**Visit note: working satellite model for a small exhibition firm**

The customer builds space models to order, one at a time, for museums, universities and trade-fair stands. They want a 1U CubeSat demonstrator with four deployable solar wings. It stands on a bench or plinth and never goes into a launcher. They expect 20 a year.

What they need:

- True 1U sizes from the CubeSat Design Specification: 100 ± 0.1 mm square over the rails; rails 113.5 ± 0.1 mm long and at least 8.5 mm wide. Folded wings may stand at most 6.5 mm outside the rail faces.
- With the wings open it stands on a 320 mm square plinth. Visitors hold it in one hand, so 700 g at most.
- The wings open on command with nobody touching them. Switching on must not open them. After a separate arming action nothing moves for 15 s, and all four are open within a minute. Open wings stay within 5° of level.
- 500 openings in its life. One presenter resets it at the stand in ten minutes, and nothing that could hurt fingers may be powered meanwhile.
- At least 2 W from the panels in full overhead sun, and 20 hours on its own battery at an average draw of 0.3 W.
- An ordinary USB-C lead, with a grip up to 12.35 x 6.5 mm, charges it and reads out position, temperature and battery voltage, with the wings folded or open.
- People standing round it can see its state from above.
- Mostly indoor use, and outdoors only in dry weather.

We would build it in our own precision machining and electronics workshop. There will be no moulds or press tools for it, and one fitter assembles each unit with hand tools.

## Design

**What the stand and the standard ask**

The loads are small. A wing weighs about 33 g, and the whole model is lifted by hand. The hard limits are room and repetition: a folded wing has 6.5 mm outside the rails, and it must open 500 times. I set the walls 2 mm behind the rail faces, which gives a folded wing 8.5 mm of depth.

**How much panel a wing carries**

A bought 68 x 37 mm solar module gives 0.3 W. One on each wing and one on top make 1.5 W, which misses the 2 W. Modules on the side walls would see little of an overhead sun. Two per wing and one on top make nine, or 2.7 W.

Two modules side by side need a wing of 84 x 75 mm. At 75 mm it passes between the rails, which are 83 mm apart. The span is 285 mm.

**Tape instead of hinge, spring and latch**

A pinned hinge needs a spring and a latch as well. A latch with 0.2 mm of play on a 5 mm lever lets the tip of an 84 mm wing move 3.4 mm. A curved steel measuring tape does all three jobs: it bends when flattened, drives the wing out, and stiffens when its curve returns.

Each wing gets two tapes, 12.7 mm wide, 0.1 mm thick and curved to 15 mm, set 46.5 mm apart. They lie hollow side up, which is the stronger way against a drooping wing.

- Folded torque: plate stiffness is 206,000 x 0.1³ / (12 x 0.91) = 18.9 N mm. Two tapes give 2 x 18.9 x 12.7 x (1/12.4 + 0.3/15) = 48 N mm.
- Wing weight: 0.32 N at about 55 mm is 18 N mm.

I estimate 25 N mm at the weakest point of the swing and 120 N mm of locking moment. The first is a thin margin and has to be tested. The wings are set 2° upward, so that sag brings them toward level.

**Where a tape may bend**

The gap between top plate and wing is 13 mm. Folding 95° in that length gives a mean radius of 7.8 mm and a strain of 0.05/7.8 = 0.64%, close to the 0.7% from which the strip still springs back. I therefore set the body jaw back 5.5 mm and the wing jaw 2 mm. Now 20.5 mm bends, at a mean radius of 12.4 mm. At an estimated tightest radius of 11 mm the strain is 0.45%.

The folded tape needs room inward, so beams and walls are notched 14 mm wide and 4 mm deep under it. The jaws are flat and touch only the crown, because a jaw that held the edges would stop the tape flattening.

**Letting go without a latch**

Four solenoid latches would each need a catch on the wing, and only 1.4 mm is free between a folded tip and the wall. A 0.2 mm polyethylene line through the body ties two opposite wing tips instead, so two lines hold four wings. Each line carries 48 N mm / 92 mm, about 0.5 N.

A small ceramic heater melts each line. An overdriven film resistor would do it once or a few times, but not 500. A heater of 3 Ω draws about 1.1 A and 3.5 W when cold. Warming its 0.11 J/K by 130 K takes 14 J, and with losses I estimate 6 s.

Both heaters sit on a board carried by the bottom hatch. Closing the hatch lifts each line 2.3 mm over its heater and presses three spring contacts against the power board. With the hatch off, the heaters have no supply.

The controller fires only after it has seen the arming switch move from safe to armed. If the position alone counted, a switch forgotten at armed would open the wings at switching on. Firing waits 20 s after the arming switch, then gives each heater 8 s in turn. A separate timer ends any burn at 10.5 s, even if the controller hangs.

**A skeleton with light walls**

Side panels of 5 mm aluminium, thick enough to take the screws, would weigh 83 x 100 x 5 mm x 4 x 2.7 g/cm³ = 450 g. With the rails and contents the model would come to more than 900 g.

Instead, two side frames of 6061-T6 each carry two rails and two beams, and four ribs join them. That is about 150 g. Visitors hold the model by its rails, so the three outward long edges of each rail have a radius of 1.2 mm, where the standard asks for at least 1 mm. Four walls of 1.5 mm phenolic laminate add about 70 g. The laminate insulates, which matters where the wing leads pass the notch edges.

**Top, stack and leads**

The top plate is printed PA12, 91 mm square and 4.5 mm thick. It carries eight tilted, curved tape seats, the ninth module, the navigation antenna, and a red and a green lamp standing 5 mm proud.

Inside, brass standoffs hold the power board, a battery tray and the computer board. One 18650 cell of 2 Ah feeds them. The 40 mm standoffs let the cell lift out of its holder beneath the upper board. The 24.8 mm above that board hold service loops, so the top can be raised with its plugs in.

One 0.6 mm lead runs under each tape, in grooves of both clamps, with slack between them. The USB-C socket hangs below the bottom plate's upper face, behind a notch in one wall. The largest plug grip clears the table by 2.2 mm and the folded wing's tip by 1.9 mm.

**Making twenty**

Frames, ribs and clamps are milled. The inside corners of the side frames' outline have radii of 1.6 mm or more, for small cutters. The top plate, wing frames and line guide are printed in nylon powder, since their curved seats and funnels would otherwise need moulds or many set-ups. Flat aluminium parts and the tapes are laser cut, and the laminate walls are routed. The circuit boards are etched from FR4. Cell, modules, antenna, switches, heaters, connectors and fasteners are bought.

**Building and resetting it**

The stack goes together on the open bottom plate. The frame is lowered over it, and the bus harness is plugged in through the open sides. Then come the top with its wings, their plugs, the walls and the hatch.

To reset, the presenter sets the arming switch to safe, switches off and removes two hatch screws. A straight 0.6 mm needle draws each line through walls, beams and a printed guide whose funnels leave no step. Then the wings are folded and tied, and the hatch goes back on. It fits one way only.

**Check against the note**

- Rails: 100, 113.5 and 8.5 mm nominal. The width across the ribs adds up over three pieces, and the rails have no width to spare, so both are to be tested on each unit. Any scatter below 8.5 mm fails, so the rails are milled to 8.5 mm +0.1/0. At the upper limit the walls keep 0.2 mm of play at each rail and the plates 0.1 mm; a printed top plate that binds there is filed. The floors of the ribs' seats lie 7.5 ± 0.03 mm from the rails' outer faces. Measured from the inner faces, two side frames 0.1 mm thicker would make 100.2 mm. With ribs 85 ± 0.04 mm long, the width strays by 2 x 0.03 + 0.04 = 0.1 mm at most. All these sizes hold after anodising. The rails' length still needs its ±0.1 mm on the drawing.
- Folded wings: 6.42 mm nominal against 6.5. Scatter of the printed seats can use that up, so to be tested. It has to be summed before release; if it exceeds 0.08 mm, the seats must move inward.
- Span: met, 285 mm on a plinth of 320 mm.
- Mass: not shown yet. The first figure was 590 g; the parts add up to about 650 g against 700 g, without the boards' components and the heaters' guards. Those have to be added, and the first unit weighed.
- Arming: the 15 s is met with 20 s. The last heater ends at 36 s; melting within that time is to be tested.
- Switching on alone: met, even with the arming switch forgotten at armed, since firing needs its move from safe to armed. The presenter has to put it back at each reset.
- Level within 5°: set at 2°, sag to be tested.
- 500 openings and the ten-minute reset: to be tested.
- Nothing powered that could hurt fingers: met with the hatch off. A heater that has just fired stays hot for a while, so the presenter must wait. Protection from touching a hot heater is missed. Each heater must get a heat-proof guard that keeps fingertips off and lets the line in; its height and its ends have to be worked out, as only 2.7 mm is free above the heater and 1.1 mm of board lies beyond its outer edge.
- Sun: 2.7 W rated, about 2.5 W after a 0.4 V diode, but only with cells at 25 °C. At 60 °C, losing 0.4% per degree, they give about 2.1 W. That is too close to 2 W to call, so to be measured in full sun; if it falls short, a diode with less drop is needed.
- Battery: met with 0.3 W drawn from the cell, 7.4 Wh / 0.3 W = 24.7 h. A steady 0.1 A would leave no margin: 2 Ah / 0.1 A = 20 h. The electronics are reckoned at that current, so their average has to be measured, and a cell of more than 2 Ah fitted if it is no lower.
- USB-C: met, folded and open. Position readout depends on reception in the hall and is to be tested.
- State seen from above: met by the two lamps.
- Outdoors in dry weather: no seals are needed, but the cell's temperature in full sun has to be checked against its charging limit.
- One fitter with hand tools: the clinch nuts and standoffs are to be tried in a bench vice.

Some weak spots stay open. The antenna stands 3.5 mm and the lamps 2.5 mm above the rail ends, so the model can't stand on its head; both must be sunk deeper, unless the buyer agrees to it. The rails' inner long edges, which show only near the ends, are deburred but lack the standard's 1 mm radius, which the side frames must still get. Folded wing clamps pass the wall by only 0.2 mm, less than the seats may scatter, so the walls must be relieved under them. Two threaded inserts open into the top module's pocket and need trimming. The model should be stored with its wings open, to spare the tapes.

The model that follows lacks the heaters' guards, the relief in the walls and the radius on the rails' inner edges, and that holds up its release.

design.py (build123d, millimetres) builds the pieces and their assembly, and ends with product, the parts list, where each made piece names the folder of its shop programs. Its other words: bodies: what moves as one, the first standing still; joins: how the copies of a body hold; joints: a tree, each at 0 in the pose drawn; flexible: thin and springy; stops: copies that meet at the end of a range; springs: their two ends; cables: drawn only; order: each copy with the way it comes from, and how far; show: about six seconds of the product at work; set: formed after fitting; flexes: a piece that bends as the hinge; in_place: wound, tied or threaded where it sits; yearly: how many are made in a year; spec: the ratings, loads, sizes and flows of such a product. Part 1 of 2:

FILE: design.py
import math

from build123d import *


# A bench and exhibition model, which stands on its rails and is never loaded in a deployer: it is armed by hand and read out by cable.

# Rails: section and length of the CubeSat Design Specification, 1U
BODY = 100
HEIGHT = 113.5
RAIL = 8.5  # made to +0.1/0
RAIL_CHAMFER = 1
RAIL_R = 1.2  # of the outward long edges, for the hand
INNER = BODY / 2 - RAIL
MIDDLE = HEIGHT / 2

# Side frames and ribs
FOOT = 7
DECK = HEIGHT - FOOT
BEAM_H = 7
BEAM_T = 5
BEAM_Z = MIDDLE - FOOT - BEAM_H / 2
FACE = INNER + BEAM_T
CORNER_R = 1.6
WINDOW_R = 3.5
NOTCH_W, NOTCH_DEPTH = 14, 4  # a folded tape and its lead dip into beam and wall
SEAT_DEPTH = 1  # locates a rib's end; its floor is made to 7.5 from the rails' outer face, within 0.03
SEAT_PLAY = 0.3
SEAT_R = 1
RIB_LENGTH = 2 * (INNER + SEAT_DEPTH)  # within 0.04
BOSS_W = 11.5
BOSS_L = 11
BOSS_R = 1
LEAD_IN = 0.3
JOINT_X = 38
JOINT_THREAD = 5
JOINT_DEPTH = 6
WALL_THREAD = 5.5
WALL_DEPTH = 6.5

# Screws: each screw and nut is set with thread lock
M3, M3_CLEAR, M3_PITCH = 3, 3.4, 0.5
M25, M25_CLEAR, M25_SINK = 2.5, 2.9, 5.6
M2, M2_CLEAR, M2_SINK = 2, 2.4, 4.5
RIVET_D, RIVET_CLEAR, RIVET_WALL, RIVET_FLARE = 1.2, 1.4, 0.2, 1.8
RIVET_FLANGE, RIVET_BOARD_HOLE = 2, 1.5
INSERT_D, INSERT_L, INSERT_HOLE = 3, 2.5, 3.2
GUIDE_INSERT_D, GUIDE_INSERT_L = 3.5, 4
CLINCH_D, CLINCH_H, CLINCH_HOLE, CLINCH_SHANK, STANDOFF_L = 6.3, 1.5, 4.2, 0.9, 6

# Walls
WALL_W, WALL_H, WALL_T, WALL_R = 82.4, 100, 1.5, 1
WALL_Z = DECK - WALL_H / 2
X_WALL_PITCH, Y_WALL_PITCH, WALL_RISE = 69, 65, 93
BEVEL_LAND = 0.2  # a notch's floor falls outward with the folded tape
PORT_NOTCH_DEPTH = 3  # way for the USB-C plug

# Release line, level with the tip rivet of a folded wing: it pulls square to the wing with 0.55 N, and not along the tapes
LINE_Z, LINE_HOLE, LINE_BORE = 12, 1, 2
WALL_FUNNEL, BEAM_FUNNEL = 2.6, 2.8  # on the inner faces: the threading needle meets no step

# Top plate
TOP, TOP_T, TOP_R = 91, 4.5, 1
PLAY = 0.2
PLATE_X, PLATE_Y = 43, 38
MODULE_Y = 18.2
MODULE_PROUD = 0.3  # as on the wings; two inserts and their screws end under the module's rim
FOAM_L, FOAM_W, FOAM_T, FOAM_PITCH = 60, 9, 0.5, 22  # bonds the top module
LAMPS = [(-34, -5), (-11.5, -5)]
LAMP_D, LAMP_H, LAMP_PROUD = 5, 8.6, 5
LAMP_FLANGE, LAMP_FLANGE_T, LAMP_PITCH, LAMP_LEG = 5.8, 1, 2.54, 4
LAMP_Z = TOP_T + LAMP_PROUD - LAMP_H
WIRE_HOLE = 4

# Navigation antenna
ANTENNA_AT = (21, -24)
GROUND, GROUND_T, GROUND_HOLE, GROUND_PITCH = 28, 1.2, 1.5, 25.2
PATCH, PATCH_T, PATCH_R = 25, 4, 2.5
ELECTRODE, ELECTRODE_T, ELECTRODE_CUT = 21, 0.05, 1.2
FEED_X, FEED_D, FEED_H = -2, 3, 0.7
SHIELD, SHIELD_T = 20, 2  # amplifier can

# Solar modules
MODULE_L, MODULE_W, MODULE_T = 68, 37, 2
MODULE_BORDER, MODULE_DROP = 2.5, 0.9
CELLS, CELL_PITCH, CELL_GAP, CELL_L, CELL_T = 10, 6.2, 0.2, 31, 0.3
PAD_PITCH, PAD_D, PAD_T = 50, 5, 0.1

# Tape hinges: flat jaws hold only the crown, so that a tape can flatten as it folds
TAPE_W, TAPE_FREE, TAPE_PITCH = 12.7, 13, 46.5
TAPE_T, TAPE_R = 0.1, 15
DIHEDRAL = 2
SET_BACK, WING_SET_BACK = 5.5, 2  # of the jaws: 20.5 of tape fold, to a radius of 11 and a strain of 0.46%, where 0.7% springs back
FOLD = 95.1  # the wing's tip lies on the heads of the wall's lower screws
PIVOT_X, PIVOT_Z = 4.2, -3  # a tape bends all along; this axis gives its open and its folded pose
SADDLE_W, FENCE_T, FENCE_H = 13.5, 1, 1.3
WING_CLAMP_T = 3.2  # its screws end 0.6 under the solar module
BLEND_R, BLEND_LAND = 1.5, 0.4  # from a wing's underside into its clamps
WING_GRIP, WING_SCREW_XS = 17, (7, 14)  # from the wing's root
BODY_GRIP, BODY_SCREW_X, PEG_X = 14.5, 8.5, 12.5  # from the top plate's edge
BODY_CLAMP_W, BODY_CLAMP_T = 12.5, 2.5
MOUTH_R, RELIEF_DEPTH, RELIEF_R = 1, 0.4, 0.5  # the jaws fall away under the fold
NUT_D, NUT_H, NUT_PILOT, NUT_PILOT_L, NUT_HOLE = 4.35, 1.5, 2.8, 0.7, 3  # solder nuts under the wing board
GROOVE_W, GROOVE_DEPTH, GROOVE_Y = 1, 0.9, 3  # way for a wing lead
ROOM_H, INSERT_Z = 1.5, 0.15
TAPE_L = BODY_GRIP + TAPE_FREE + WING_GRIP
TAPE_X = TAPE_L / 2 - BODY_GRIP
TAPE_HOLES = [(x - TAPE_X, 0) for x in (-PEG_X, -BODY_SCREW_X, *(TAPE_FREE + x for x in WING_SCREW_XS))]

# Wings
WING_L, WING_W, WING_R = 84, 75, 0.8
WING_FRAME_T, WING_BOARD_T = 1.7, 0.8
WING_Z = TAPE_T + NUT_H
MODULE_PITCH = 41
FIXING_EDGE = 1.5
PAD_HOLE = 2  # a module is soldered through it
LEAD_X, LEAD_Y, LEAD_HOLE = 21, TAPE_PITCH / 2 - GROOVE_Y, 0.6
MODULE_XS = [WING_L / 2 + side * MODULE_PITCH / 2 for side in (-1, 1)]
ROOT_BAR = MODULE_XS[0] - MODULE_W / 2 - PLAY
BLEND_Y = SADDLE_W / 2 + FENCE_T + PLAY + BLEND_LAND + BLEND_R
FIXINGS = [(x, side * (WING_W / 2 - FIXING_EDGE)) for x in (FIXING_EDGE, WING_L / 2, WING_L - FIXING_EDGE) for side in (-1, 0, 1)]
TAPE_YS = [-TAPE_PITCH / 2, TAPE_PITCH / 2]
CLAMP_NUTS = [(x, y) for y in TAPE_YS for x in WING_SCREW_XS]

# Bottom plate
BOTTOM, BOTTOM_T, BOTTOM_R = 92, 2, 1
BOTTOM_NOTCH = INNER - PLAY
BOTTOM_BEAM_NOTCH = INNER - CORNER_R - PLAY
LEVER_SLOT = (6, 3.5)
HATCH, HATCH_R, HATCH_LAP, HATCH_PITCH, HATCH_EDGE, HATCH_T = 36, 4, 3, 48, 4.5, 1.5
HATCH_HOLES = [(12, -HATCH_PITCH / 2), (-8, HATCH_PITCH / 2)]  # the hatch fits one way only
HATCH_Z = FOOT - BOTTOM_T - HATCH_T

# Line guide: four tubes on a collar round the hatch
GUIDE_IN, GUIDE_OUT, GUIDE_D, GUIDE_WEB, GUIDE_FUNNEL = 12, 41, 4.8, 2.4, 3.2
BELL_D, BELL_L, BELL_FUNNEL, FUNNEL_L = 7, 4, 5, 2.5
COLLAR_T, COLLAR_H, EAR_D, EAR_H = 2, 3.5, 8, 5.5
GUIDE_HOLES = [(side * 24, side * 12) for side in (-1, 1)]

# Board stack
BOARD, BOARD_T, BOARD_R = 80, 1.6, 2
BOARD_NOTCH = (6, 12)
BOARD_HOLE, PIN_HOLE, PART_HOLE = 3.2, 0.75, 0.8
POST_X, POST_Y = 28, 34
SPACER_FLATS, SPACER_STUD, SPACER_UNDERCUT = 5.5, 6, 0.75
SHORT_SPACER, MIDDLE_SPACER, LONG_SPACER = 10, 20, 40  # the release lines run under the lower board; the cell lifts out under the upper one
TRAY_T, TRAY_SPINE, TRAY_ARM = 1.5, 32, 10
POWER_Z = FOOT + SHORT_SPACER
TRAY_Z = POWER_Z + BOARD_T + MIDDLE_SPACER
COMPUTER_Z = TRAY_Z + TRAY_T + LONG_SPACER
POSTS = [(x * POST_X, y * POST_Y) for x in (-1, 1) for y in (-1, 1)]

# Battery: an 18650 cell in its holder
CELL_D, CELL_H = 18.4, 65
HOLDER_L, HOLDER_W, HOLDER_H, HOLDER_WALL = 77, 21, 20, 1.5
HOLDER_PITCH, HOLDER_HOLE, HOLDER_SINK, HOLDER_NUT_H = 36, 3.2, 5.6, 1.6
HOLDER_CLEAR = 3  # in the tray; it clears the cone of a screw's head, so that this seats in the holder
CONTACT_T, BUTTON_H, TAG_L = 0.4, 0.8, 3
TIE_PITCH, TIE_W, TIE_T = 20, 2.5, 1
BEAD_D = 2.4
CELL_Z = HOLDER_WALL + CELL_D / 2
CONTACT_X = HOLDER_L / 2 - HOLDER_WALL
CELL_X = CONTACT_X - CONTACT_T - BUTTON_H - CELL_H
HOLDER_Z = TRAY_Z + TRAY_T
HOLDER_SCREW_Z = HOLDER_WALL - (HOLDER_SINK - M2_SINK) / 2  # the heads lie sunk, clear of the cell's sleeve

# Plugs and sockets: JST PH, U.FL and USB-C
PH_PITCH, PH_END, PH_W, PH_H, PH_WALL, PH_FLOOR, PH_OFFSET = 2, 3.9, 4.5, 6, 0.5, 1.5, -0.55
PH_PIN, PH_TAIL, PLUG_H, CONTACT_GRIP = 0.5, 3.4, 8, 0.02
COAX_D, COAX_H, COAX_BASE, COAX_PLUG_H, COAX_PLUG_L = 2, 1.25, 0.35, 2.4, 4
USB_W, USB_T, USB_L = 8.94, 3.16, 7.35
SOCKET_R = 35
WING_SOCKETS = [(SOCKET_R, 0, 90), (0, SOCKET_R, 180), (-SOCKET_R, 0, 270), (-3, -SOCKET_R, 0)]  # x, y and turn
TOP_SOCKET = (-13, SOCKET_R, 180)
BATTERY_SOCKET = (SOCKET_R, 16, 90)
BUS_SOCKET, BUS_WAYS = (12.5, -SOCKET_R, 0), 9
PORT_SOCKET, PORT_WAYS = (-SOCKET_R, 17, 270), 5
LAMP_SOCKETS = [(-SOCKET_R, y, 270) for y in (-14, 14)]
COAX_SOCKET = (SOCKET_R, -8, 90)
POWER_SOCKETS = [*((at, 2) for at in (*WING_SOCKETS, TOP_SOCKET)), (BATTERY_SOCKET, 4), (PORT_SOCKET, PORT_WAYS), (BUS_SOCKET, BUS_WAYS)]
COMPUTER_SOCKETS = [*((at, 2) for at in LAMP_SOCKETS), (BUS_SOCKET, BUS_WAYS)]

# Port board: it lies on the bottom plate, and its USB-C socket hangs in a slot, in line with a notch of the lower rib.
# A plug's grip, 12.35 x 6.5, lies 2.2 over the table and 1.9 under the sweep of the -x wing's tip
USB_X, USB_Y = -41, TAPE_YS[1]  # the socket's mouth
PORT_L, PORT_W, PORT_Y, PORT_SLOT = 20, 22, 19, 18.5
PORT_HOLES = [(-37, 12), (-24, 26)]
PORT_WIRES, PORT_WIRE_HOLE = (-29, USB_Y + 1, 270), 0.7
PORT_NUT_FLATS, PORT_NUT_H = 5, 2

# Release board, on the hatch: shutting the hatch lifts each line 2.3 on its heater, and presses three contacts on the power board
RELEASE, RELEASE_NOTCH_PLAY = 32, 0.7
RELEASE_Z = HATCH_Z + STANDOFF_L
RELEASE_HOLES = [(side * 10.5, side * 10.5) for side in (-1, 1)]
SMALL_BOARD_HOLE, SMALL_BOARD_R = 2.9, 1
HEATERS = [(-7.7, 0, 0), (0, 7.7, 90)]  # each lies under its line, with its leads to one side
HEATER, HEATER_T, HEATER_PAD, HEATER_PAD_T = 5, 1.2, 4, 2
HEATER_LEAD, HEATER_PITCH, HEATER_REACH, HEATER_TAIL, HEATER_HOLE = 0.3, 2.54, 5, 2.6, 0.6
CONTACTS = [(7.5, -7.5), (7.5, -12.5), (12.5, -7.5)]  # x pair, y pair, supply
CONTACT_FLANGE, CONTACT_FLANGE_T, CONTACT_D, CONTACT_BARREL, PLUNGER_D, CONTACT_TAIL = 1.8, 0.4, 1.5, 4.8, 1, 2.5
CONTACT_H, CONTACT_PRESS, CONTACT_PAD = POWER_Z - RELEASE_Z - BOARD_T, 0.7, 3

# Switches under the power board
SWITCH_AT, ARMING_AT = (31, -9, 0), (31, -21, 0)
SWITCH_L, SWITCH_W, SWITCH_H, SWITCH_TRAVEL, SWITCH_PEGS, PEG_HOLE = 8.6, 4.4, 4.5, 2, 8.2, 1.5
LEVER_L, LEVER_W, LEVER_H = 2, 1.5, 9

# Leads
LEAD_D, WING_LEAD_D, WIRE_D, COAX_CABLE_D = 0.7, 0.6, 1.1, 1.13
BOW, BOW_DROP = 6.5, 1  # of a wing lead under its tape: 4 of slack, where folding gives 0.8 and the overshoot takes 0.4
DUCT = 43.5  # between the boards and the walls
BUS_COLOURS = ("red", "black", "orange", "yellow", "blue", "white", "brown", "green", "grey")
PORT_COLOURS = ("grey", "black", "green", "white", "red")

UP = (Align.CENTER, Align.CENTER, Align.MIN)
DOWN = (Align.CENTER, Align.CENTER, Align.MAX)


def spot(at, z=0):
    return Location((at[0], at[1], z), (0, 0, at[2]))


def pins(ways, pitch=PH_PITCH):
    return [((k - (ways - 1) / 2) * pitch, 0) for k in range(ways)]


def side_frame_outline():
    with BuildSketch() as outline:
        with GridLocations(BODY - RAIL, 0, 2, 1):
            Rectangle(RAIL, HEIGHT)
        chamfer(outline.vertices(), RAIL_CHAMFER)
        Rectangle(2 * INNER, HEIGHT - 2 * FOOT)
        with GridLocations(TAPE_PITCH, HEIGHT - 2 * FOOT, 2, 2):
            RectangleRounded(NOTCH_W, 2 * NOTCH_DEPTH, CORNER_R, mode=Mode.SUBTRACT)
        fillet([v for v in outline.vertices() if math.isclose(abs(v.X), INNER) and math.isclose(abs(v.Y), MIDDLE - FOOT)], CORNER_R)
        RectangleRounded(2 * INNER, 2 * BEAM_Z - BEAM_H, WINDOW_R, mode=Mode.SUBTRACT)
    return outline.sketch


def make_side_frame():
    """Two rails and two beams; it fits either way up."""
    with BuildPart() as frame:
        extrude(side_frame_outline(), RAIL)
        ends = [e for e in frame.edges().filter_by(Axis.X) if math.isclose(abs(e.center().Y), MIDDLE)]
        chamfer(ends, RAIL_CHAMFER)
        with BuildSketch(Plane.XZ):  # rounded rails, with the wall between them
            with GridLocations(BODY - RAIL, 0, 2, 1):
                RectangleRounded(RAIL, RAIL, RAIL_R, align=(Align.CENTER, Align.MIN))
            Rectangle(BODY - RAIL, BEAM_T, align=(Align.CENTER, Align.MIN))
        extrude(amount=HEIGHT, both=True, mode=Mode.INTERSECT)
        with BuildSketch():  # seats of the ribs
            with GridLocations(2 * FACE - BOSS_W, 2 * BEAM_Z, 2, 2):
                RectangleRounded(BOSS_W + 2 * SEAT_R, BEAM_H + SEAT_PLAY, SEAT_R)
        extrude(amount=SEAT_DEPTH, mode=Mode.SUBTRACT)
        with Locations((0, 0, BEAM_T)):
            with GridLocations(Y_WALL_PITCH, WALL_RISE, 2, 2):
                Hole(M25 / 2)
            with GridLocations(2 * JOINT_X, 2 * BEAM_Z, 2, 2):
                CounterSinkHole(M25_CLEAR / 2, M25_SINK / 2, BEAM_T, 90)
        with Locations(*[Location((0, side * (MIDDLE - LINE_Z), 0), (180, 0, 0)) for side in (-1, 1)]):
            CounterSinkHole(LINE_BORE / 2, BEAM_FUNNEL / 2, counter_sink_angle=90)
    return frame.part


def rib_outline():
    with BuildSketch() as outline:
        Rectangle(BOSS_W, RIB_LENGTH, align=(Align.MAX, Align.CENTER))
        chamfer(outline.vertices().group_by(Axis.X)[-1], LEAD_IN)
        with Locations((-BEAM_T, 0)):
            RectangleRounded(2 * BOSS_W, RIB_LENGTH - 2 * BOSS_L, WINDOW_R, align=(Align.MAX, Align.CENTER), mode=Mode.SUBTRACT)
        fillet(outline.vertices().group_by(Axis.X)[0], BOSS_R)
    return outline.sketch


def make_rib():
    """Joins the side frames and carries a wall and a plate"""
    with BuildPart() as rib:
        extrude(rib_outline(), BEAM_H / 2, both=True)
        with Locations(*[(0, y, BEAM_H / 2) for y in TAPE_YS]):
            Box(2 * BOSS_W, NOTCH_W, NOTCH_DEPTH, align=DOWN, mode=Mode.SUBTRACT)
        with Locations(*[(PLATE_X - FACE, side * PLATE_Y) for side in (-1, 1)]):
            Hole(M25 / 2)
        with Locations(*[Location((0, side * X_WALL_PITCH / 2, WALL_RISE / 2 - BEAM_Z), (0, 90, 0)) for side in (-1, 1)]):
            Cylinder(M25 / 2, WALL_DEPTH, align=DOWN, mode=Mode.SUBTRACT)
        with Locations(*[Location((JOINT_X - FACE, side * RIB_LENGTH / 2, 0), (-90 * side, 0, 0)) for side in (-1, 1)]):
            Cylinder(M25 / 2, JOINT_DEPTH, align=DOWN, mode=Mode.SUBTRACT)
        with Locations(Location((-BEAM_T, 0, MIDDLE - LINE_Z - BEAM_Z), (0, -90, 0))):
            CounterSinkHole(LINE_BORE / 2, BEAM_FUNNEL / 2, counter_sink_angle=90)
    return rib.part


def wall_outline(port=False):
    with BuildSketch() as outline:
        RectangleRounded(WALL_W, WALL_H, WALL_R)
        with Locations(*[(x, WALL_H / 2) for x in TAPE_YS]):
            RectangleRounded(NOTCH_W, 2 * NOTCH_DEPTH, CORNER_R, mode=Mode.SUBTRACT)
        if port:
            with Locations((-USB_Y, FOOT - WALL_Z)):
                RectangleRounded(NOTCH_W, 2 * PORT_NOTCH_DEPTH, CORNER_R, mode=Mode.SUBTRACT)
    return outline.sketch


def wall_holes(pitch):
    return [(x * pitch / 2, MIDDLE - WALL_Z + y * WALL_RISE / 2) for x, y in ((-1, -1), (1, -1), (1, 1), (-1, 1))]


def wall(pitch, port=False):
    with BuildPart() as panel:
        extrude(wall_outline(port), WALL_T)
        with BuildSketch(Plane.XY.offset(WALL_T)):
            with Locations(*[(x, WALL_H / 2 - NOTCH_DEPTH + BEVEL_LAND) for x in TAPE_YS]):
                SlotOverall(NOTCH_W, 2 * WALL_T)
        extrude(amount=BEVEL_LAND / 2 - WALL_T, taper=45, mode=Mode.SUBTRACT)
        with Locations(*wall_holes(pitch)):
            Hole(M25_CLEAR / 2)
        with Locations(Location((0, LINE_Z - WALL_Z, 0), (180, 0, 0))):
            CounterSinkHole(LINE_HOLE / 2, WALL_FUNNEL / 2, counter_sink_angle=90)
    return panel.part


def make_x_wall():
    return wall(X_WALL_PITCH)


def make_port_wall():
    """The -x wall, with a notch in its lower edge for the USB-C plug"""
    return wall(X_WALL_PITCH, port=True)


def make_y_wall():
    return wall(Y_WALL_PITCH)


def hinge(k, z=DECK):
    """Where the tapes of wing k leave the top plate: x outward, z = 0 at their lowest line."""
    return Rot(0, 0, 90 * k) * Pos(TOP / 2, 0, z) * Rot(0, -DIHEDRAL, 0)


def tape_hollow():
    """The section that fills a tape's hollow, as high as its edges."""
    with BuildSketch() as hollow:
        Rectangle(SADDLE_W, ROOM_H, align=(Align.CENTER, Align.MIN))
        with Locations((0, TAPE_R + TAPE_T)):
            Circle(TAPE_R, mode=Mode.INTERSECT)
    return hollow.sketch


def body_saddle():
    """A convex seat for a tape under the top plate, with a peg for tape and clamp"""
    section = Plane.YZ.offset(PLAY) * tape_hollow()
    with BuildPart() as saddle:
        extrude(section, -BODY_GRIP - 2 * PLAY)
        with Locations((-PEG_X, 0, ROOM_H)):
            Cylinder(M2 / 2, ROOM_H + BODY_CLAMP_T, align=DOWN)
        chamfer(saddle.edges().group_by(Axis.Z)[0], LEAD_IN)
    return saddle.part


def make_top_plate():
    saddle, seats = body_saddle(), [hinge(k, 0) * Pos(0, y) for k in range(4) for y in TAPE_YS]
    with BuildPart() as plate:
        with BuildSketch() as outline:
            Rectangle(TOP, TOP)
            with GridLocations(BODY, BODY, 2, 2):
                Rectangle(2 * (RAIL + PLAY), 2 * (RAIL + PLAY), mode=Mode.SUBTRACT)
            fillet([v for v in outline.vertices() if math.isclose(max(abs(v.X), abs(v.Y)), TOP / 2)], TOP_R)
        extrude(amount=TOP_T)
        with Locations(*[Location((x * INNER, y * (INNER + RAIL / 2 - PLAY), 0), (0, 45, 0)) for x in (-1, 1) for y in (-1, 1)]):
            Box(2 * CORNER_R, RAIL, 2 * CORNER_R, mode=Mode.SUBTRACT)  # clears the side frames' fillets
        with Locations(*[seat * Pos(-BODY_GRIP / 2, 0) for seat in seats]):
            Box(BODY_GRIP + 2 * PLAY, SADDLE_W, 2 * ROOM_H, mode=Mode.SUBTRACT)
        with Locations(*seats):
            add(saddle)
        extrude(outline.sketch, TOP_T, both=True, mode=Mode.INTERSECT)
        with Locations(*[seat * Pos(-BODY_SCREW_X, 0) for seat in seats]):
            Cylinder(INSERT_D / 2, INSERT_HOLE, align=UP, mode=Mode.SUBTRACT)
        with GridLocations(2 * PLATE_X, 2 * PLATE_Y, 2, 2):
            Hole(M25_CLEAR / 2)
        with Locations((0, MODULE_Y, TOP_T)):
            Box(MODULE_L + 2 * PLAY, MODULE_W + 2 * PLAY, MODULE_T + FOAM_T - MODULE_PROUD, align=DOWN, mode=Mode.SUBTRACT)
            with Locations(*pins(2, PAD_PITCH)):
                Hole(WIRE_HOLE / 2)
        with Locations((*ANTENNA_AT, TOP_T)):  # room for the amplifier and its lead
            Box(SHIELD + 2 * PLAY, SHIELD + 2 * PLAY, SHIELD_T + PLAY, align=DOWN, mode=Mode.SUBTRACT)
            Hole(WIRE_HOLE / 2)
        with Locations(*[Location((x, y, 0), (180, 0, 0)) for x, y in LAMPS]):
            CounterBoreHole((LAMP_D + PLAY) / 2, LAMP_FLANGE / 2 + PLAY, LAMP_Z + LAMP_FLANGE_T)
    return plate.part


def bottom_outline():
    with BuildSketch() as outline:
        Rectangle(BOTTOM, 2 * BOTTOM_NOTCH)
        Rectangle(2 * BOTTOM_BEAM_NOTCH, BOTTOM)
        with Locations((-BOTTOM / 2, USB_Y)):
            Rectangle(2 * PORT_SLOT, NOTCH_W, mode=Mode.SUBTRACT)
        fillet(outline.vertices(), BOTTOM_R)
        with Locations(*PORT_HOLES, *GUIDE_HOLES):
            Circle(M25_CLEAR / 2, mode=Mode.SUBTRACT)
        with GridLocations(2 * PLATE_X, 2 * PLATE_Y, 2, 2):
            Circle(M25_CLEAR / 2, mode=Mode.SUBTRACT)
        with Locations(*POSTS):
            Circle(M3_CLEAR / 2, mode=Mode.SUBTRACT)
        RectangleRounded(HATCH, HATCH, HATCH_R, mode=Mode.SUBTRACT)
        with Locations(*HATCH_HOLES):
            Circle(CLINCH_HOLE / 2, mode=Mode.SUBTRACT)
        with Locations(spot(SWITCH_AT), spot(ARMING_AT)):
            RectangleRounded(*LEVER_SLOT, BOTTOM_R, mode=Mode.SUBTRACT)
    return outline.sketch


def make_bottom_plate():
    """Carries the board stack, the line guide and the port board; the switch levers and the release board reach through it"""
    with BuildPart() as plate:
        extrude(bottom_outline(), BOTTOM_T)
    return plate.part


def make_hatch():
    """Carries the release board"""
    with BuildPart() as hatch:
        with BuildSketch():
            RectangleRounded(HATCH + 2 * HATCH_LAP, HATCH_PITCH + 2 * HATCH_EDGE, HATCH_R)
        extrude(amount=HATCH_T)
        with Locations(*HATCH_HOLES):
            Hole(M25_CLEAR / 2)
        with Locations(*RELEASE_HOLES):
            Hole(CLINCH_HOLE / 2)
    return hatch.part


def guide_tube():
    """Along x on its web, with a funnel at each end; the bell catches the needle that comes across the hatch."""
    z, inner, neck = LINE_Z - FOOT, HATCH / 2 + PLAY, GUIDE_IN + BELL_L
    with BuildPart() as tube:
        with Locations((inner, 0)):
            Box(GUIDE_OUT - inner, GUIDE_WEB, z, align=(Align.MIN, Align.CENTER, Align.MIN))
        with BuildSketch(Plane.XY.offset(z)):
            Polygon((GUIDE_IN, 0), (GUIDE_OUT, 0), (GUIDE_OUT, GUIDE_D / 2), (inner, GUIDE_D / 2), (neck, BELL_D / 2), (GUIDE_IN, BELL_D / 2), align=None)
        revolve(axis=Axis((0, 0, z), (1, 0, 0)))
        with BuildSketch(Plane.XY.offset(z)):
            Polygon((GUIDE_IN, 0), (GUIDE_OUT, 0), (GUIDE_OUT, GUIDE_FUNNEL / 2), (GUIDE_OUT - FUNNEL_L, LINE_BORE / 2),
                    (GUIDE_IN + FUNNEL_L, LINE_BORE / 2), (GUIDE_IN, BELL_FUNNEL / 2), align=None)
        revolve(axis=Axis((0, 0, z), (1, 0, 0)), mode=Mode.SUBTRACT)
    return tube.part


def make_line_guide():
    """Leads each release line in one straight way from beam to beam"""
    tube, inside = guide_tube(), HATCH + 2 * PLAY
    with BuildPart() as guide:
        with BuildSketch():
            RectangleRounded(inside + 2 * COLLAR_T, inside + 2 * COLLAR_T, HATCH_R + COLLAR_T)
            with Locations(*[(math.copysign(HATCH / 2, x), y) for x, y in GUIDE_HOLES]):
                Rectangle(2 * abs(GUIDE_HOLES[0][0]) - HATCH, EAR_D - COLLAR_T)
            RectangleRounded(inside, inside, HATCH_R, mode=Mode.SUBTRACT)
        extrude(amount=COLLAR_H)
        with Locations(*GUIDE_HOLES):
            Cylinder(EAR_D / 2, EAR_H, align=UP)
            Hole(GUIDE_INSERT_D / 2)
        with PolarLocations(0, 4):
            add(tube)
    return guide.part


def make_tape_spring():
    """A length of half-inch measuring tape, curved, heat-set and coated as sold, hollow side up: hinge, spring and lock in one."""
    arc = math.degrees(TAPE_W / (TAPE_R + TAPE_T / 2))
    with BuildPart() as tape:
        with BuildSketch(Plane.XZ):
            Rectangle(TAPE_L, TAPE_T, align=(Align.CENTER, Align.MIN))
        section = tape.pending_faces[0]
        for way in (1, -1):
            revolve(section, Axis((0, 0, TAPE_R + TAPE_T), (way, 0, 0)), arc / 2)
        with Locations(*TAPE_HOLES):
            Hole(M2_CLEAR / 2)
    return tape.part


def make_wing_clamp():
    """A flat jaw between two fences, grooved for the lead and screwed on from below; the wing's root is at x = 0."""
    with BuildPart() as clamp:
        with BuildSketch(Plane.YZ):
            with Locations((0, FENCE_H)):
                Rectangle(SADDLE_W + 2 * FENCE_T, FENCE_H + WING_CLAMP_T, align=(Align.CENTER, Align.MAX))
                Rectangle(SADDLE_W, 2 * FENCE_H, mode=Mode.SUBTRACT)
            with GridLocations(2 * GROOVE_Y, 0, 2, 1):
                Rectangle(GROOVE_W, 2 * GROOVE_DEPTH, mode=Mode.SUBTRACT)
        extrude(amount=WING_GRIP)
        with BuildSketch():
            RectangleRounded(2 * WING_SET_BACK, SADDLE_W, RELIEF_R)
        extrude(amount=-RELIEF_DEPTH, mode=Mode.SUBTRACT)
        with Locations(*[Location((x, 0, -WING_CLAMP_T), (180, 0, 0)) for x in WING_SCREW_XS]):
            CounterSinkHole(M2_CLEAR / 2, M2_SINK / 2, counter_sink_angle=90)
    return clamp.part


def make_body_clamp():
    """A flat jaw, grooved for the lead; the top plate's edge is at x = 0"""
    with BuildPart() as clamp:
        with Locations((BODY_GRIP, 0)):
            Box(BODY_GRIP - SET_BACK + MOUTH_R, BODY_CLAMP_W, BODY_CLAMP_T, align=(Align.MAX, Align.CENTER, Align.MAX))
        fillet(clamp.edges().group_by(Axis.Z)[-1].sort_by(Axis.X)[0], MOUTH_R)
        with GridLocations(0, 2 * GROOVE_Y, 1, 2):
            Box(2 * BODY_GRIP, GROOVE_W, GROOVE_DEPTH, align=DOWN, mode=Mode.SUBTRACT)
        with Locations(Location((BODY_SCREW_X, 0, -BODY_CLAMP_T), (180, 0, 0))):
            CounterSinkHole(M2_CLEAR / 2, M2_SINK / 2, counter_sink_angle=90)
        with Locations((PEG_X, 0)):
            Hole(M2_CLEAR / 2)
    return clamp.part


def make_wing_frame():
    """Two windows for the modules; under the root bar, a convex saddle for each tape and a blend on each side of its clamp."""
    with BuildPart() as frame:
        with BuildSketch():
            RectangleRounded(WING_L, WING_W, WING_R, align=(Align.MIN, Align.CENTER))
            with Locations(*[(x, 0) for x in MODULE_XS]):
                Rectangle(MODULE_W + 2 * PLAY, MODULE_L + 2 * PLAY, mode=Mode.SUBTRACT)
        extrude(amount=WING_FRAME_T)
        with BuildSketch(Plane.YZ):
            with Locations(*[(y, 0) for y in TAPE_YS]):
                Rectangle(SADDLE_W, WING_Z + WING_BOARD_T, align=(Align.CENTER, Align.MAX))
            with Locations(*[(y, TAPE_R + TAPE_T - WING_Z - WING_BOARD_T) for y in TAPE_YS]):
                Circle(TAPE_R, mode=Mode.INTERSECT)
        extrude(amount=ROOT_BAR)
        with BuildSketch(Plane.YZ):
            with Locations(*[(y, 0) for y in TAPE_YS]):
                Rectangle(2 * BLEND_Y, WING_BOARD_T + BLEND_R, align=(Align.CENTER, Align.MAX))
            with Locations(*[(y, -WING_BOARD_T) for y in TAPE_YS]):
                Rectangle(SADDLE_W + 2 * (FENCE_T + PLAY), BLEND_R, align=(Align.CENTER, Align.MAX), mode=Mode.SUBTRACT)
            with Locations(*[(y + side * BLEND_Y, -WING_BOARD_T - BLEND_R) for y in TAPE_YS for side in (-1, 1)]):
                Circle(BLEND_R, mode=Mode.SUBTRACT)
        extrude(amount=ROOT_BAR)
        with Locations(*[(x, y, WING_FRAME_T) for x, y in FIXINGS]):
            CounterSinkHole(RIVET_CLEAR / 2, RIVET_FLARE / 2, counter_sink_angle=90)
    return frame.part


def wing_board_outline():
    with BuildSketch() as outline:
        RectangleRounded(WING_L, WING_W, WING_R, align=(Align.MIN, Align.CENTER))
        with Locations(*[(0, y) for y in TAPE_YS]):
            RectangleRounded(2 * (ROOT_BAR + 2 * PLAY), 2 * (BLEND_Y + 2 * PLAY), WING_R, mode=Mode.SUBTRACT)
    return outline.sketch


def make_wing_board():
    """Back of a wing; it takes the hinge's moment through four solder nuts, and its copper joins the two modules"""
    with BuildPart() as board:
        extrude(wing_board_outline(), WING_BOARD_T)
        with Locations(*FIXINGS):
            Hole(RIVET_BOARD_HOLE / 2)
        with Locations(*CLAMP_NUTS):
            Hole(NUT_HOLE / 2)
        with Locations(*[(x, y) for x in MODULE_XS for y, _ in pins(2, PAD_PITCH)]):
            Hole(PAD_HOLE / 2)
        with Locations(*[(LEAD_X, side * LEAD_Y) for side in (-1, 1)]):
            Hole(LEAD_HOLE / 2)
    return board.part


def board_outline():
    with BuildSketch() as outline:
        Rectangle(BOARD, BOARD - 2 * BOARD_NOTCH[1])
        Rectangle(BOARD - 2 * BOARD_NOTCH[0], BOARD)
        fillet(outline.vertices(), BOARD_R)
    return outline.sketch


def stack_board(sockets):
    with BuildPart() as board:
        extrude(board_outline(), BOARD_T)
        with Locations(*POSTS):
            Hole(BOARD_HOLE / 2)
        with Locations(*[spot(at) * Pos(pin) for at, ways in sockets for pin in pins(ways)]):
            Hole(PIN_HOLE / 2)
    return board.part


def make_power_board():
    """Charger with its power path, cell protection, regulator, USB serial bridge, burn lock-out, timers and drivers"""
    blank = stack_board(POWER_SOCKETS)
    with BuildPart() as board:
        add(blank)
        with Locations(*[spot(at) * Pos(pin) for at in (SWITCH_AT, ARMING_AT) for pin in pins(3, SWITCH_TRAVEL)]):
            Hole(PART_HOLE / 2)
        with Locations(*[spot(at) * Pos(pin) for at in (SWITCH_AT, ARMING_AT) for pin in pins(2, SWITCH_PEGS)]):
            Hole(PEG_HOLE / 2)
    return board.part


def make_computer_board():
    """Controller, navigation receiver and temperature sensor"""
    return stack_board(COMPUTER_SOCKETS)


def port_board_outline():
    with BuildSketch() as outline:
        with Locations((USB_X + PORT_L / 2, PORT_Y)):
            RectangleRounded(PORT_L, PORT_W, SMALL_BOARD_R)
    return outline.sketch


def row(at, ways, pitch=PH_PITCH):
    return [tuple((spot(at) * Pos(pin)).position)[:2] for pin in pins(ways, pitch)]


def make_port_board():
    """Carries the USB-C socket under it, its surge clamp, and a pigtail to the power board"""
    with BuildPart() as board:
        extrude(port_board_outline(), BOARD_T)
        with Locations(*PORT_HOLES):
            Hole(SMALL_BOARD_HOLE / 2)
        with Locations(*row(PORT_WIRES, PORT_WAYS)):
            Hole(PORT_WIRE_HOLE / 2)
    return board.part


def release_outline():
    with BuildSketch() as outline:
        Rectangle(RELEASE, RELEASE)
        with PolarLocations(GUIDE_IN - RELEASE_NOTCH_PLAY, 4):  # round the guide's bells
            Rectangle(RELEASE, BELL_D + 2 * RELEASE_NOTCH_PLAY, align=(Align.MIN, Align.CENTER), mode=Mode.SUBTRACT)
        fillet(outline.vertices(), SMALL_BOARD_R)
    return outline.sketch


def heater_holes(at):
    return [tuple((spot(at) * Pos(x, -HEATER_REACH)).position)[:2] for x, _ in pins(2, HEATER_PITCH)]


def make_release_board():
    """Two heaters and three spring contacts; it comes out with the hatch and is then dead"""
    with BuildPart() as board:
        extrude(release_outline(), BOARD_T)
        with Locations(*RELEASE_HOLES):
            Hole(SMALL_BOARD_HOLE / 2)
        with Locations(*CONTACTS):
            Hole(PART_HOLE / 2)
        with Locations(*[hole for at in HEATERS for hole in heater_holes(at)]):
            Hole(HEATER_HOLE / 2)
    return board.part


def tray_outline():
    with BuildSketch() as outline:
        Rectangle(HOLDER_L, TRAY_SPINE)
        with GridLocations(2 * POST_X, 0, 2, 1):
            Rectangle(TRAY_ARM, 2 * POST_Y + TRAY_ARM)
        fillet(outline.vertices(), BOARD_R)
        with Locations(*POSTS):
            Circle(M3_CLEAR / 2, mode=Mode.SUBTRACT)
        with Locations(*pins(2, HOLDER_PITCH)):
            Circle(HOLDER_CLEAR / 2, mode=Mode.SUBTRACT)
        with GridLocations(TIE_PITCH, HOLDER_W + 2 * TIE_T, 2, 2):
            SlotOverall(TIE_W + 3 * TIE_T, 2 * TIE_T, mode=Mode.SUBTRACT)
    return outline.sketch


def make_battery_tray():
    """Middle deck of the stack"""
    with BuildPart() as tray:
        extrude(tray_outline(), TRAY_T)
    return tray.part


def cell_strips():
    with BuildSketch(Plane.XY.offset(MODULE_T)) as strips:
        with Locations(*pins(CELLS, CELL_PITCH)):
            Rectangle(CELL_PITCH - CELL_GAP, CELL_L)
    return strips.sketch


def make_solar_module():
    with BuildPart() as module:
        Box(MODULE_L, MODULE_W, MODULE_T - MODULE_DROP, align=UP)
        extrude(module.faces().sort_by(Axis.Z)[-1], MODULE_DROP, taper=math.degrees(math.atan2(MODULE_BORDER, MODULE_DROP)))  # the resin thins toward the rim
        extrude(cell_strips(), -CELL_T, mode=Mode.SUBTRACT)
        with Locations(*pins(2, PAD_PITCH)):
            Cylinder(PAD_D / 2, PAD_T, align=UP, mode=Mode.SUBTRACT)
    return module.part


def make_solar_cells():
    with BuildPart() as cells:
        extrude(cell_strips(), -CELL_T)
    return cells.part


def make_solar_pads():
    with BuildPart() as pads:
        with Locations(*pins(2, PAD_PITCH)):
            Cylinder(PAD_D / 2, PAD_T, align=UP)
    return pads.part


def make_foam_tape():
    with BuildPart() as strip:
        Box(FOAM_L, FOAM_W, FOAM_T, align=DOWN)
    return strip.part


def make_antenna_board():
    with BuildPart() as board:
        with BuildSketch():
            RectangleRounded(GROUND, GROUND, TOP_R)
            with GridLocations(GROUND_PITCH, GROUND_PITCH, 2, 2):
                Circle(GROUND_HOLE / 2, mode=Mode.SUBTRACT)
        extrude(amount=GROUND_T)
        Box(SHIELD, SHIELD, SHIELD_T, align=DOWN)
    return board.part


def make_antenna_ceramic():
    with BuildPart() as patch:
        with BuildSketch(Plane.XY.offset(GROUND_T)):
            RectangleRounded(PATCH, PATCH, PATCH_R)
        extrude(amount=PATCH_T)
        fillet(patch.edges().group_by(Axis.Z)[-1], 0.4)
    return patch.part


def make_antenna_electrode():
    with BuildPart() as electrode:
        with BuildSketch(Plane.XY.offset(GROUND_T + PATCH_T)) as face:
            Rectangle(ELECTRODE, ELECTRODE)
            chamfer(face.vertices(), ELECTRODE_CUT)
        extrude(amount=ELECTRODE_T)
        with Locations((FEED_X, 0, GROUND_T + PATCH_T + ELECTRODE_T)):
            Cylinder(FEED_D / 2, FEED_H, align=UP)
        fillet(electrode.edges().group_by(Axis.Z)[-1], FEED_H - 0.1)
    return electrode.part


def make_lamp():
    with BuildPart() as lamp:
        Cylinder(LAMP_FLANGE / 2, LAMP_FLANGE_T, align=UP)
        Cylinder(LAMP_D / 2, LAMP_H - LAMP_D / 2, align=UP)
        with Locations((0, 0, LAMP_H - LAMP_D / 2)):
            Sphere(LAMP_D / 2)
        with Locations(*pins(2, LAMP_PITCH)):
            Box(PH_PIN, PH_PIN, LAMP_LEG, align=DOWN)
    return lamp.part


def make_cell():
    with BuildPart() as cell:
        Cylinder(CELL_D / 2, CELL_H - 1.2, align=UP)
        chamfer(cell.edges().filter_by(GeomType.CIRCLE), 0.4)
        Cylinder(3.3, CELL_H, align=UP)
    return cell.part


def make_holder():
    with BuildPart() as holder:
        Box(HOLDER_L, HOLDER_W, HOLDER_H, align=UP)
        fillet(holder.edges().filter_by(Axis.Z), 1)
        with Locations((0, 0, HOLDER_WALL)):
            Box(2 * CONTACT_X, CELL_D + 2 * PLAY, HOLDER_H, align=UP, mode=Mode.SUBTRACT)
            with Locations(*pins(2, HOLDER_PITCH)):
                CounterSinkHole(HOLDER_HOLE / 2, HOLDER_SINK / 2, counter_sink_angle=90)
        with Locations((0, 0, CELL_Z - 1)):  # room for fingers and ties
            Box(HOLDER_L / 2, HOLDER_W, HOLDER_H, align=UP, mode=Mode.SUBTRACT)
        with Locations((0, 0, CELL_Z)):  # slots of the solder tags
            Box(HOLDER_L, 3, CONTACT_T, mode=Mode.SUBTRACT)
    return holder.part


def make_holder_contacts():
    """A button at the plus end and a conical spring at the minus end, drawn 0.3 into the cell."""
    length = CELL_X + CONTACT_X - CONTACT_T
    coil = Helix(pitch=length / 3, height=length, radius=5.5, cone_angle=-20)
    with BuildPart() as spring:
        with BuildSketch(Plane(coil @ 0, z_dir=coil % 0)):
            Circle(0.3)
        sweep(path=coil, is_frenet=True)
    with BuildPart() as contacts:
        with Locations(*[(side * (CONTACT_X - CONTACT_T / 2), 0, CELL_Z) for side in (-1, 1)]):
            Box(CONTACT_T, 14, 13)
        with Locations(*[(side * (CONTACT_X + TAG_L / 2), 0, CELL_Z) for side in (-1, 1)]):
            Box(TAG_L, 3, CONTACT_T)
        with Locations(Location((CONTACT_X - CONTACT_T, 0, CELL_Z), (0, 90, 0))):
            Cylinder(3, BUTTON_H, align=DOWN)
        with Locations(Location((CONTACT_T - CONTACT_X, 0, CELL_Z), (0, 90, 0))):
            add(spring.part)
    return contacts.part


def make_thermistor():
    with BuildPart() as bead:
        Box(2 * BEAD_D, BEAD_D, BEAD_D, align=UP)
        fillet(bead.edges(), 0.6)
    return bead.part


def make_cable_tie():
    """Drawn tight round cell, holder and tray."""
    with BuildSketch() as bundle:
        with Locations((0, -TRAY_T)):
            Rectangle(HOLDER_W, TRAY_T + CELL_Z - 1, align=(Align.CENTER, Align.MIN))
        with Locations((0, CELL_Z)):
            Circle(CELL_D / 2)
        lean = math.acos(CELL_D / 2 / math.hypot(HOLDER_W / 2, 1)) - math.atan2(1, HOLDER_W / 2)
        x, z = CELL_D / 2 * math.cos(lean), CELL_Z + CELL_D / 2 * math.sin(lean)
        Polygon((-HOLDER_W / 2, CELL_Z - 1), (HOLDER_W / 2, CELL_Z - 1), (x, z), (-x, z), align=None)
    with BuildPart() as tie:
        with BuildSketch(Plane.YZ):
            offset(bundle.sketch, TIE_T)
            add(bundle.sketch, mode=Mode.SUBTRACT)
        extrude(amount=TIE_W / 2, both=True)
        with Locations((0, 0, -TRAY_T)):
            Box(4.7, 5, 3.6, align=DOWN)
    return tie.part


def ph_socket(ways):
    length = (ways - 1) * PH_PITCH + PH_END
    with BuildPart() as socket:
        with Locations((0, PH_OFFSET)):
            Box(length, PH_W, PH_H, align=UP)
        with Locations((0, PH_OFFSET, PH_FLOOR)):
            Box(length - 2 * PH_WALL, PH_W - 2 * PH_WALL, PH_H, align=UP, mode=Mode.SUBTRACT)
        with Locations((0, PH_OFFSET + PH_W / 2, PH_FLOOR)):  # keyway
            Box(length - PH_END, 2 * PH_WALL, PH_H, align=UP, mode=Mode.SUBTRACT)
        with Locations(*[(x, y, -PH_TAIL) for x, y in pins(ways)]):
            Cylinder(PH_PIN / 2, PH_TAIL + PH_H - 1, align=UP)
    return socket.part


def ph_plug(ways):
    length = (ways - 1) * PH_PITCH + PH_END
    with BuildPart() as plug:
        with Locations((0, PH_OFFSET, PH_FLOOR)):
            Box(length - 2 * PH_WALL, PH_W - 2 * PH_WALL, PH_H - PH_FLOOR, align=UP)
        with Locations((0, PH_OFFSET + (PH_W - PH_WALL) / 2, PH_FLOOR)):  # key
            Box(length - PH_END - PLAY, PH_WALL, PH_H - PH_FLOOR, align=UP)
        with Locations((0, PH_OFFSET, PH_H)):
            Box(length, PH_W, PLUG_H - PH_H, align=UP)
        with Locations(*pins(ways)):
            Cylinder((PH_PIN - CONTACT_GRIP) / 2, PH_H, align=UP, mode=Mode.SUBTRACT)
    return plug.part


def make_coax_socket():
    with BuildPart() as socket:
        Box(2.6, 2.6, COAX_BASE, align=UP)
        Cylinder(COAX_D / 2, COAX_H, align=UP)
    return socket.part


def make_coax_plug():
    with BuildPart() as plug:
        with Locations((0, 0, COAX_PLUG_H)):
            Cylinder(1.4, COAX_PLUG_H - COAX_BASE, align=DOWN)
            Box(COAX_PLUG_L, 1.8, 1.6, align=(Align.MIN, Align.CENTER, Align.MAX))
        Cylinder((COAX_D - CONTACT_GRIP) / 2, COAX_H, align=UP, mode=Mode.SUBTRACT)
    return plug.part


def make_charging_socket():
    """It lies on the board with its mouth at y = 0."""
    mouth = Plane((0, 0, USB_T / 2), x_dir=(1, 0, 0), z_dir=(0, 1, 0))
    with BuildPart() as socket:
        with BuildSketch(mouth):
            RectangleRounded(USB_W, USB_T, 1.3)
        extrude(amount=USB_L)
        with BuildSketch(mouth):
            RectangleRounded(USB_W - 0.6, USB_T - 0.6, 1)
            Rectangle(6.7, 0.7, mode=Mode.SUBTRACT)
        extrude(amount=USB_L - 1, mode=Mode.SUBTRACT)
    return socket.part


def make_switch_body():
    with BuildPart() as body:
        Box(SWITCH_L, SWITCH_W, SWITCH_H, align=UP)
        with Locations((0, 0, SWITCH_H)):
            Box(LEVER_L + SWITCH_TRAVEL, LEVER_W + PLAY, 1, align=DOWN, mode=Mode.SUBTRACT)
        with Locations(*pins(3, SWITCH_TRAVEL)):
            Box(0.6, 0.4, 3.2, align=DOWN)
        with Locations(*pins(2, SWITCH_PEGS)):
            Box(0.3, 1.1, 3, align=DOWN)
    return body.part


def make_switch_lever():
    with BuildPart() as lever:
        with Locations((-SWITCH_TRAVEL / 2, 0, SWITCH_H - 0.95)):
            Box(LEVER_L, LEVER_W, LEVER_H + 0.95, align=UP)
    return lever.part

def make_heater():
    """An alumina plate with a tungsten track inside, as it lies on its pad; its nickel leads are bent down into the board."""
    z = HEATER_PAD_T + HEATER_T / 2
    with BuildPart() as lead:
        with BuildLine():
            FilletPolyline((0, -HEATER_REACH, -HEATER_TAIL), (0, -HEATER_REACH, z), (0, 0, z), radius=3 * HEATER_LEAD)
        with BuildSketch(Plane.XY.offset(-HEATER_TAIL)):
            with Locations((0, -HEATER_REACH)):
                Circle(HEATER_LEAD / 2)
        sweep()
    with BuildPart() as heater:
        with Locations((0, 0, z)):
            Box(HEATER, HEATER, HEATER_T)
        with Locations(*pins(2, HEATER_PITCH)):
            add(lead.part)
    return heater.part


def make_heater_pad():
    """Bears the line's push, and keeps the heat from the board."""
    with BuildPart() as pad:
        Box(HEATER_PAD, HEATER_PAD, HEATER_PAD_T, align=UP)
    return pad.part


def make_contact_pin():
    """As fitted, with its plunger pressed in by half the stroke."""
    with BuildPart() as pin:
        Cylinder(PLUNGER_D / 2, CONTACT_H, align=UP)
        fillet(pin.edges().group_by(Axis.Z)[-1], 0.3)
        Cylinder(CONTACT_D / 2, CONTACT_BARREL, align=UP)
        Cylinder(CONTACT_FLANGE / 2, CONTACT_FLANGE_T, align=UP)
        Cylinder(PH_PIN / 2, CONTACT_TAIL, align=DOWN)
    return pin.part


def hex_key(flats):
    with BuildSketch() as key:
        RegularPolygon(flats / 2, 6, major_radius=False)
    return key.sketch


def make_top_screw():
    with BuildPart() as screw:
        Cylinder(4.5 / 2, M25, align=UP)
        fillet(screw.edges().group_by(Axis.Z)[-1], 0.25)
        Cylinder(M25 / 2, 10, align=DOWN)
        extrude(Pos(0, 0, M25) * hex_key(2), -1.4, mode=Mode.SUBTRACT)
    return screw.part


def button_head_screw(d, length, head, height, flats):
    crown = 0.38 * d
    with BuildPart() as screw:
        with BuildSketch(Plane.XZ):
            with BuildLine():
                Polyline((crown, height), (0, height), (0, -length), (d / 2, -length), (d / 2, 0), (head / 2, 0), (head / 2, 0.2))
                RadiusArc((head / 2, 0.2), (crown, height), -0.55 * head)
            make_face()
        revolve(axis=Axis.Z)
        extrude(Pos(0, 0, height) * hex_key(flats), -0.36 * d, mode=Mode.SUBTRACT)
    return screw.part


def make_button_screw():
    return button_head_screw(M25, 6, 4.7, 1.4, 1.5)


def make_stack_screw():
    return button_head_screw(M3, 6, 5.7, 1.65, 2)


def countersunk_screw(d, length, head, flats):
    with BuildPart() as screw:
        Cone(d / 2, head / 2, (head - d) / 2, align=DOWN)
        Cylinder(d / 2, length, align=DOWN)
        extrude(hex_key(flats), -0.4 * d, mode=Mode.SUBTRACT)
    return screw.part


def make_frame_screw():
    return countersunk_screw(M25, 8, M25_SINK, 1.5)


def make_clamp_screw():
    return countersunk_screw(M2, 5, M2_SINK, 1.3)


def make_wing_rivet():
    """Flared into the wing frame; the release line is tied through the middle one at the tip"""
    grip, bore, flare = WING_BOARD_T + WING_FRAME_T, RIVET_D / 2 - RIVET_WALL, (RIVET_FLARE - RIVET_D) / 2
    with BuildPart() as rivet:
        with BuildSketch(Plane.XZ):
            Polygon((bore, -RIVET_WALL), (RIVET_FLANGE / 2, -RIVET_WALL), (RIVET_FLANGE / 2, 0), (RIVET_D / 2, 0), (RIVET_D / 2, grip - flare),
                    (RIVET_FLARE / 2, grip), (bore + flare, grip), (bore, grip - flare), align=None)
        revolve(axis=Axis.Z)
    return rivet.part


def sleeve(outside, bore, length, align=UP):
    with BuildPart() as ring:
        Cylinder(outside / 2, length, align=align)
        Hole(bore / 2)
    return ring.part


def hex_nut(d, flats, height):
    with BuildPart() as nut:
        extrude(hex_key(flats), height)
        Hole(d / 2)
    return nut.part


def make_holder_nut():
    return hex_nut(M2, 4, HOLDER_NUT_H)


def make_port_nut():
    return hex_nut(M25, PORT_NUT_FLATS, PORT_NUT_H)


def shouldered_nut(d, outside, height, pilot, pilot_length):
    """It stands on z = 0, with its pilot in the sheet or board below."""
    with BuildPart() as nut:
        Cylinder(outside / 2, height, align=UP)
        Cylinder(pilot / 2, pilot_length, align=DOWN)
        Hole(d / 2)
    return nut.part


def make_clamp_nut():
    return shouldered_nut(M2, NUT_D, NUT_H, NUT_PILOT, NUT_PILOT_L)


def make_hatch_nut():
    return shouldered_nut(M25, CLINCH_D, CLINCH_H, CLINCH_HOLE, CLINCH_SHANK)


def hex_bar(length):
    with BuildPart() as bar:
        Cylinder(0.59 * SPACER_FLATS, length, align=UP)
        chamfer(bar.edges().filter_by(GeomType.CIRCLE), 0.08 * SPACER_FLATS)  # turned ends, which cut the hexagon's corners
        with BuildSketch():
            RegularPolygon(SPACER_FLATS / 2, 6, major_radius=False, rotation=30)
        extrude(amount=length, mode=Mode.INTERSECT)
    return bar.part


def make_short_spacer():
    bar = hex_bar(SHORT_SPACER)
    with BuildPart() as spacer:
        add(bar)
        Hole(M3 / 2)
    return spacer.part


def stud_spacer(length):
    bar = hex_bar(length)
    with BuildPart() as spacer:
        add(bar)
        with Locations((0, 0, length)):
            Hole(M3 / 2, SPACER_STUD)
        Cylinder(M3 / 2 - 0.65 * M3_PITCH, SPACER_UNDERCUT, align=DOWN)
        with Locations((0, 0, -SPACER_UNDERCUT)):
            Cylinder(M3 / 2, SPACER_STUD - SPACER_UNDERCUT, align=DOWN)
        chamfer(spacer.edges().group_by(Axis.Z)[0], LEAD_IN)
    return spacer.part


def point(place, x=0, y=0, z=0):
    return [round(v, 3) for v in (place * Pos(x, y, z)).position]


def way(place, x=0, y=0, z=0):
    return [round(v, 4) for v in ((place * Pos(x, y, z)).position - place.position).normalized()]


def copies(name, first, last=None):
    return [f"{name}-{n}" for n in range(first, (last or first) + 1)]


FLIP = Rot(180, 0, 0)
SIDES = [Rot(0, 0, 90 * k) for k in range(4)]
HINGES = [hinge(k) for k in range(4)]
WINGS = [place * Pos(TAPE_FREE, 0, WING_Z + WING_BOARD_T) for place in HINGES]
SIDE_FRAMES = [Rot(0, 0, turn) * Pos(0, -INNER, MIDDLE) * Rot(90, 0, 0) for turn in (0, 180)]
RIBS = [Rot(0, 0, turn) * Pos(FACE, 0, MIDDLE) * Rot(roll, 0, 0) * Pos(0, 0, BEAM_Z) for turn in (0, 180) for roll in (0, 180)]
WALLS = [side * Pos(FACE, 0, WALL_Z) * Rot(90, 90, 0) for side in SIDES]
BODY_CLAMPS = [place * Pos(0, y) * Rot(0, 0, 180) for place in HINGES for y in TAPE_YS]
WING_CLAMPS = [place * Pos(TAPE_FREE, y) for place in HINGES for y in TAPE_YS]
MODULES = [*(place * Pos(x, 0) * Rot(0, 0, 90) for place in WINGS for x in MODULE_XS), Pos(0, MODULE_Y, DECK + TOP_T + MODULE_PROUD - MODULE_T)]
ANTENNA = Pos(*ANTENNA_AT, DECK + TOP_T)
HOLDER = Pos(0, 0, HOLDER_Z)
SOLAR_PLUGS = [spot(at, POWER_Z + BOARD_T) for at in (*WING_SOCKETS, TOP_SOCKET)]
BATTERY_PLUG = spot(BATTERY_SOCKET, POWER_Z + BOARD_T)
LAMP_PLUGS = [spot(at, COMPUTER_Z + BOARD_T) for at in LAMP_SOCKETS]
BUS_PLUGS = [spot(BUS_SOCKET, z + BOARD_T) for z in (POWER_Z, COMPUTER_Z)]
COAX_PLUG = spot(COAX_SOCKET, COMPUTER_Z + BOARD_T)
SWITCH, ARMING = (spot(at, POWER_Z) * FLIP for at in (SWITCH_AT, ARMING_AT))
PORT_PLUG = spot(PORT_SOCKET, POWER_Z + BOARD_T)
PLATE_HOLES = [(x * PLATE_X, y * PLATE_Y) for x in (-1, 1) for y in (-1, 1)]
WALL_NAMES = ["X wall-1", "Y wall-1", "Port wall-1", "Y wall-2"]
WING_NAMES = ["wing +x", "wing +y", "wing -x", "wing -y"]

if __name__ == "__main__":
    side_frame, rib, y_wall = make_side_frame(), make_rib(), make_y_wall()
    wing_frame, wing_board, tape = make_wing_frame(), make_wing_board(), make_tape_spring()
    wing_clamp, body_clamp, clamp_nut, hatch_nut = make_wing_clamp(), make_body_clamp(), make_clamp_nut(), make_hatch_nut()
    module, cells, pads = make_solar_module(), make_solar_cells(), make_solar_pads()
    top_screw, button_screw, frame_screw = make_top_screw(), make_button_screw(), make_frame_screw()
    clamp_screw, rivet, insert = make_clamp_screw(), make_wing_rivet(), sleeve(INSERT_D, M2, INSERT_L, DOWN)
    short_spacer, middle_spacer, long_spacer = make_short_spacer(), stud_spacer(MIDDLE_SPACER), stud_spacer(LONG_SPACER)
    stack_screw, switch_body, switch_lever = make_stack_screw(), make_switch_body(), make_switch_lever()
    socket_2, socket_4, port_socket, bus_socket = map(ph_socket, (2, 4, PORT_WAYS, BUS_WAYS))
    plug_2, plug_4, port_plug, bus_plug = map(ph_plug, (2, 4, PORT_WAYS, BUS_WAYS))
    foam, tie, holder_nut = make_foam_tape(), make_cable_tie(), make_holder_nut()
    heater, heater_pad, contact_pin, port_nut = make_heater(), make_heater_pad(), make_contact_pin(), make_port_nut()
    standoff, guide_insert = sleeve(CLINCH_HOLE, M25, STANDOFF_L), sleeve(GUIDE_INSERT_D, M25, GUIDE_INSERT_L, DOWN)
    assembly = Compound(children=[
        *[place * side_frame for place in SIDE_FRAMES],  # Side frame
        *[place * rib for place in RIBS],  # Rib
        *[place * Pos(x * JOINT_X, y * BEAM_Z, BEAM_T) * frame_screw for place in SIDE_FRAMES for x in (-1, 1) for y in (-1, 1)],  # Frame screw
        WALLS[0] * make_x_wall(),  # X wall-1
        WALLS[2] * make_port_wall(),  # Port wall-1
        *[place * y_wall for place in WALLS[1::2]],  # Y wall
        *[place * Pos(x, y, WALL_T) * button_screw for place, pitch in zip(WALLS, 2 * [X_WALL_PITCH, Y_WALL_PITCH]) for x, y in wall_holes(pitch)],  # Wall screw
        Pos(0, 0, DECK) * make_top_plate(),  # Top plate-1
        *[Pos(x, y, DECK + TOP_T) * top_screw for x, y in PLATE_HOLES],  # Top screw
        Pos(0, 0, FOOT - BOTTOM_T) * make_bottom_plate(),  # Bottom plate-1
        *[Pos(x, y, FOOT - BOTTOM_T) * FLIP * button_screw for x, y in PLATE_HOLES],  # Bottom screw
        *[Pos(x, y, FOOT) * hatch_nut for x, y in HATCH_HOLES],  # Hatch nut
        Pos(0, 0, HATCH_Z) * make_hatch(),  # Hatch-1
        *[Pos(x, y, HATCH_Z) * FLIP * button_screw for x, y in HATCH_HOLES],  # Hatch screw
        *[place * wing_frame for place in WINGS],  # Wing frame
        *[place * Pos(0, 0, -WING_BOARD_T) * wing_board for place in WINGS],  # Wing board
        *[place * Pos(x, y, -WING_BOARD_T) * rivet for place in WINGS for x, y in FIXINGS],  # Wing rivet
        *[place * Pos(x, y, -WING_BOARD_T) * FLIP * clamp_nut for place in WINGS for x, y in CLAMP_NUTS],  # Clamp nut
        *[place * Pos(TAPE_X, y) * tape for place in HINGES for y in TAPE_YS],  # Tape spring
        *[place * wing_clamp for place in WING_CLAMPS],  # Wing clamp
        *[place * body_clamp for place in BODY_CLAMPS],  # Body clamp
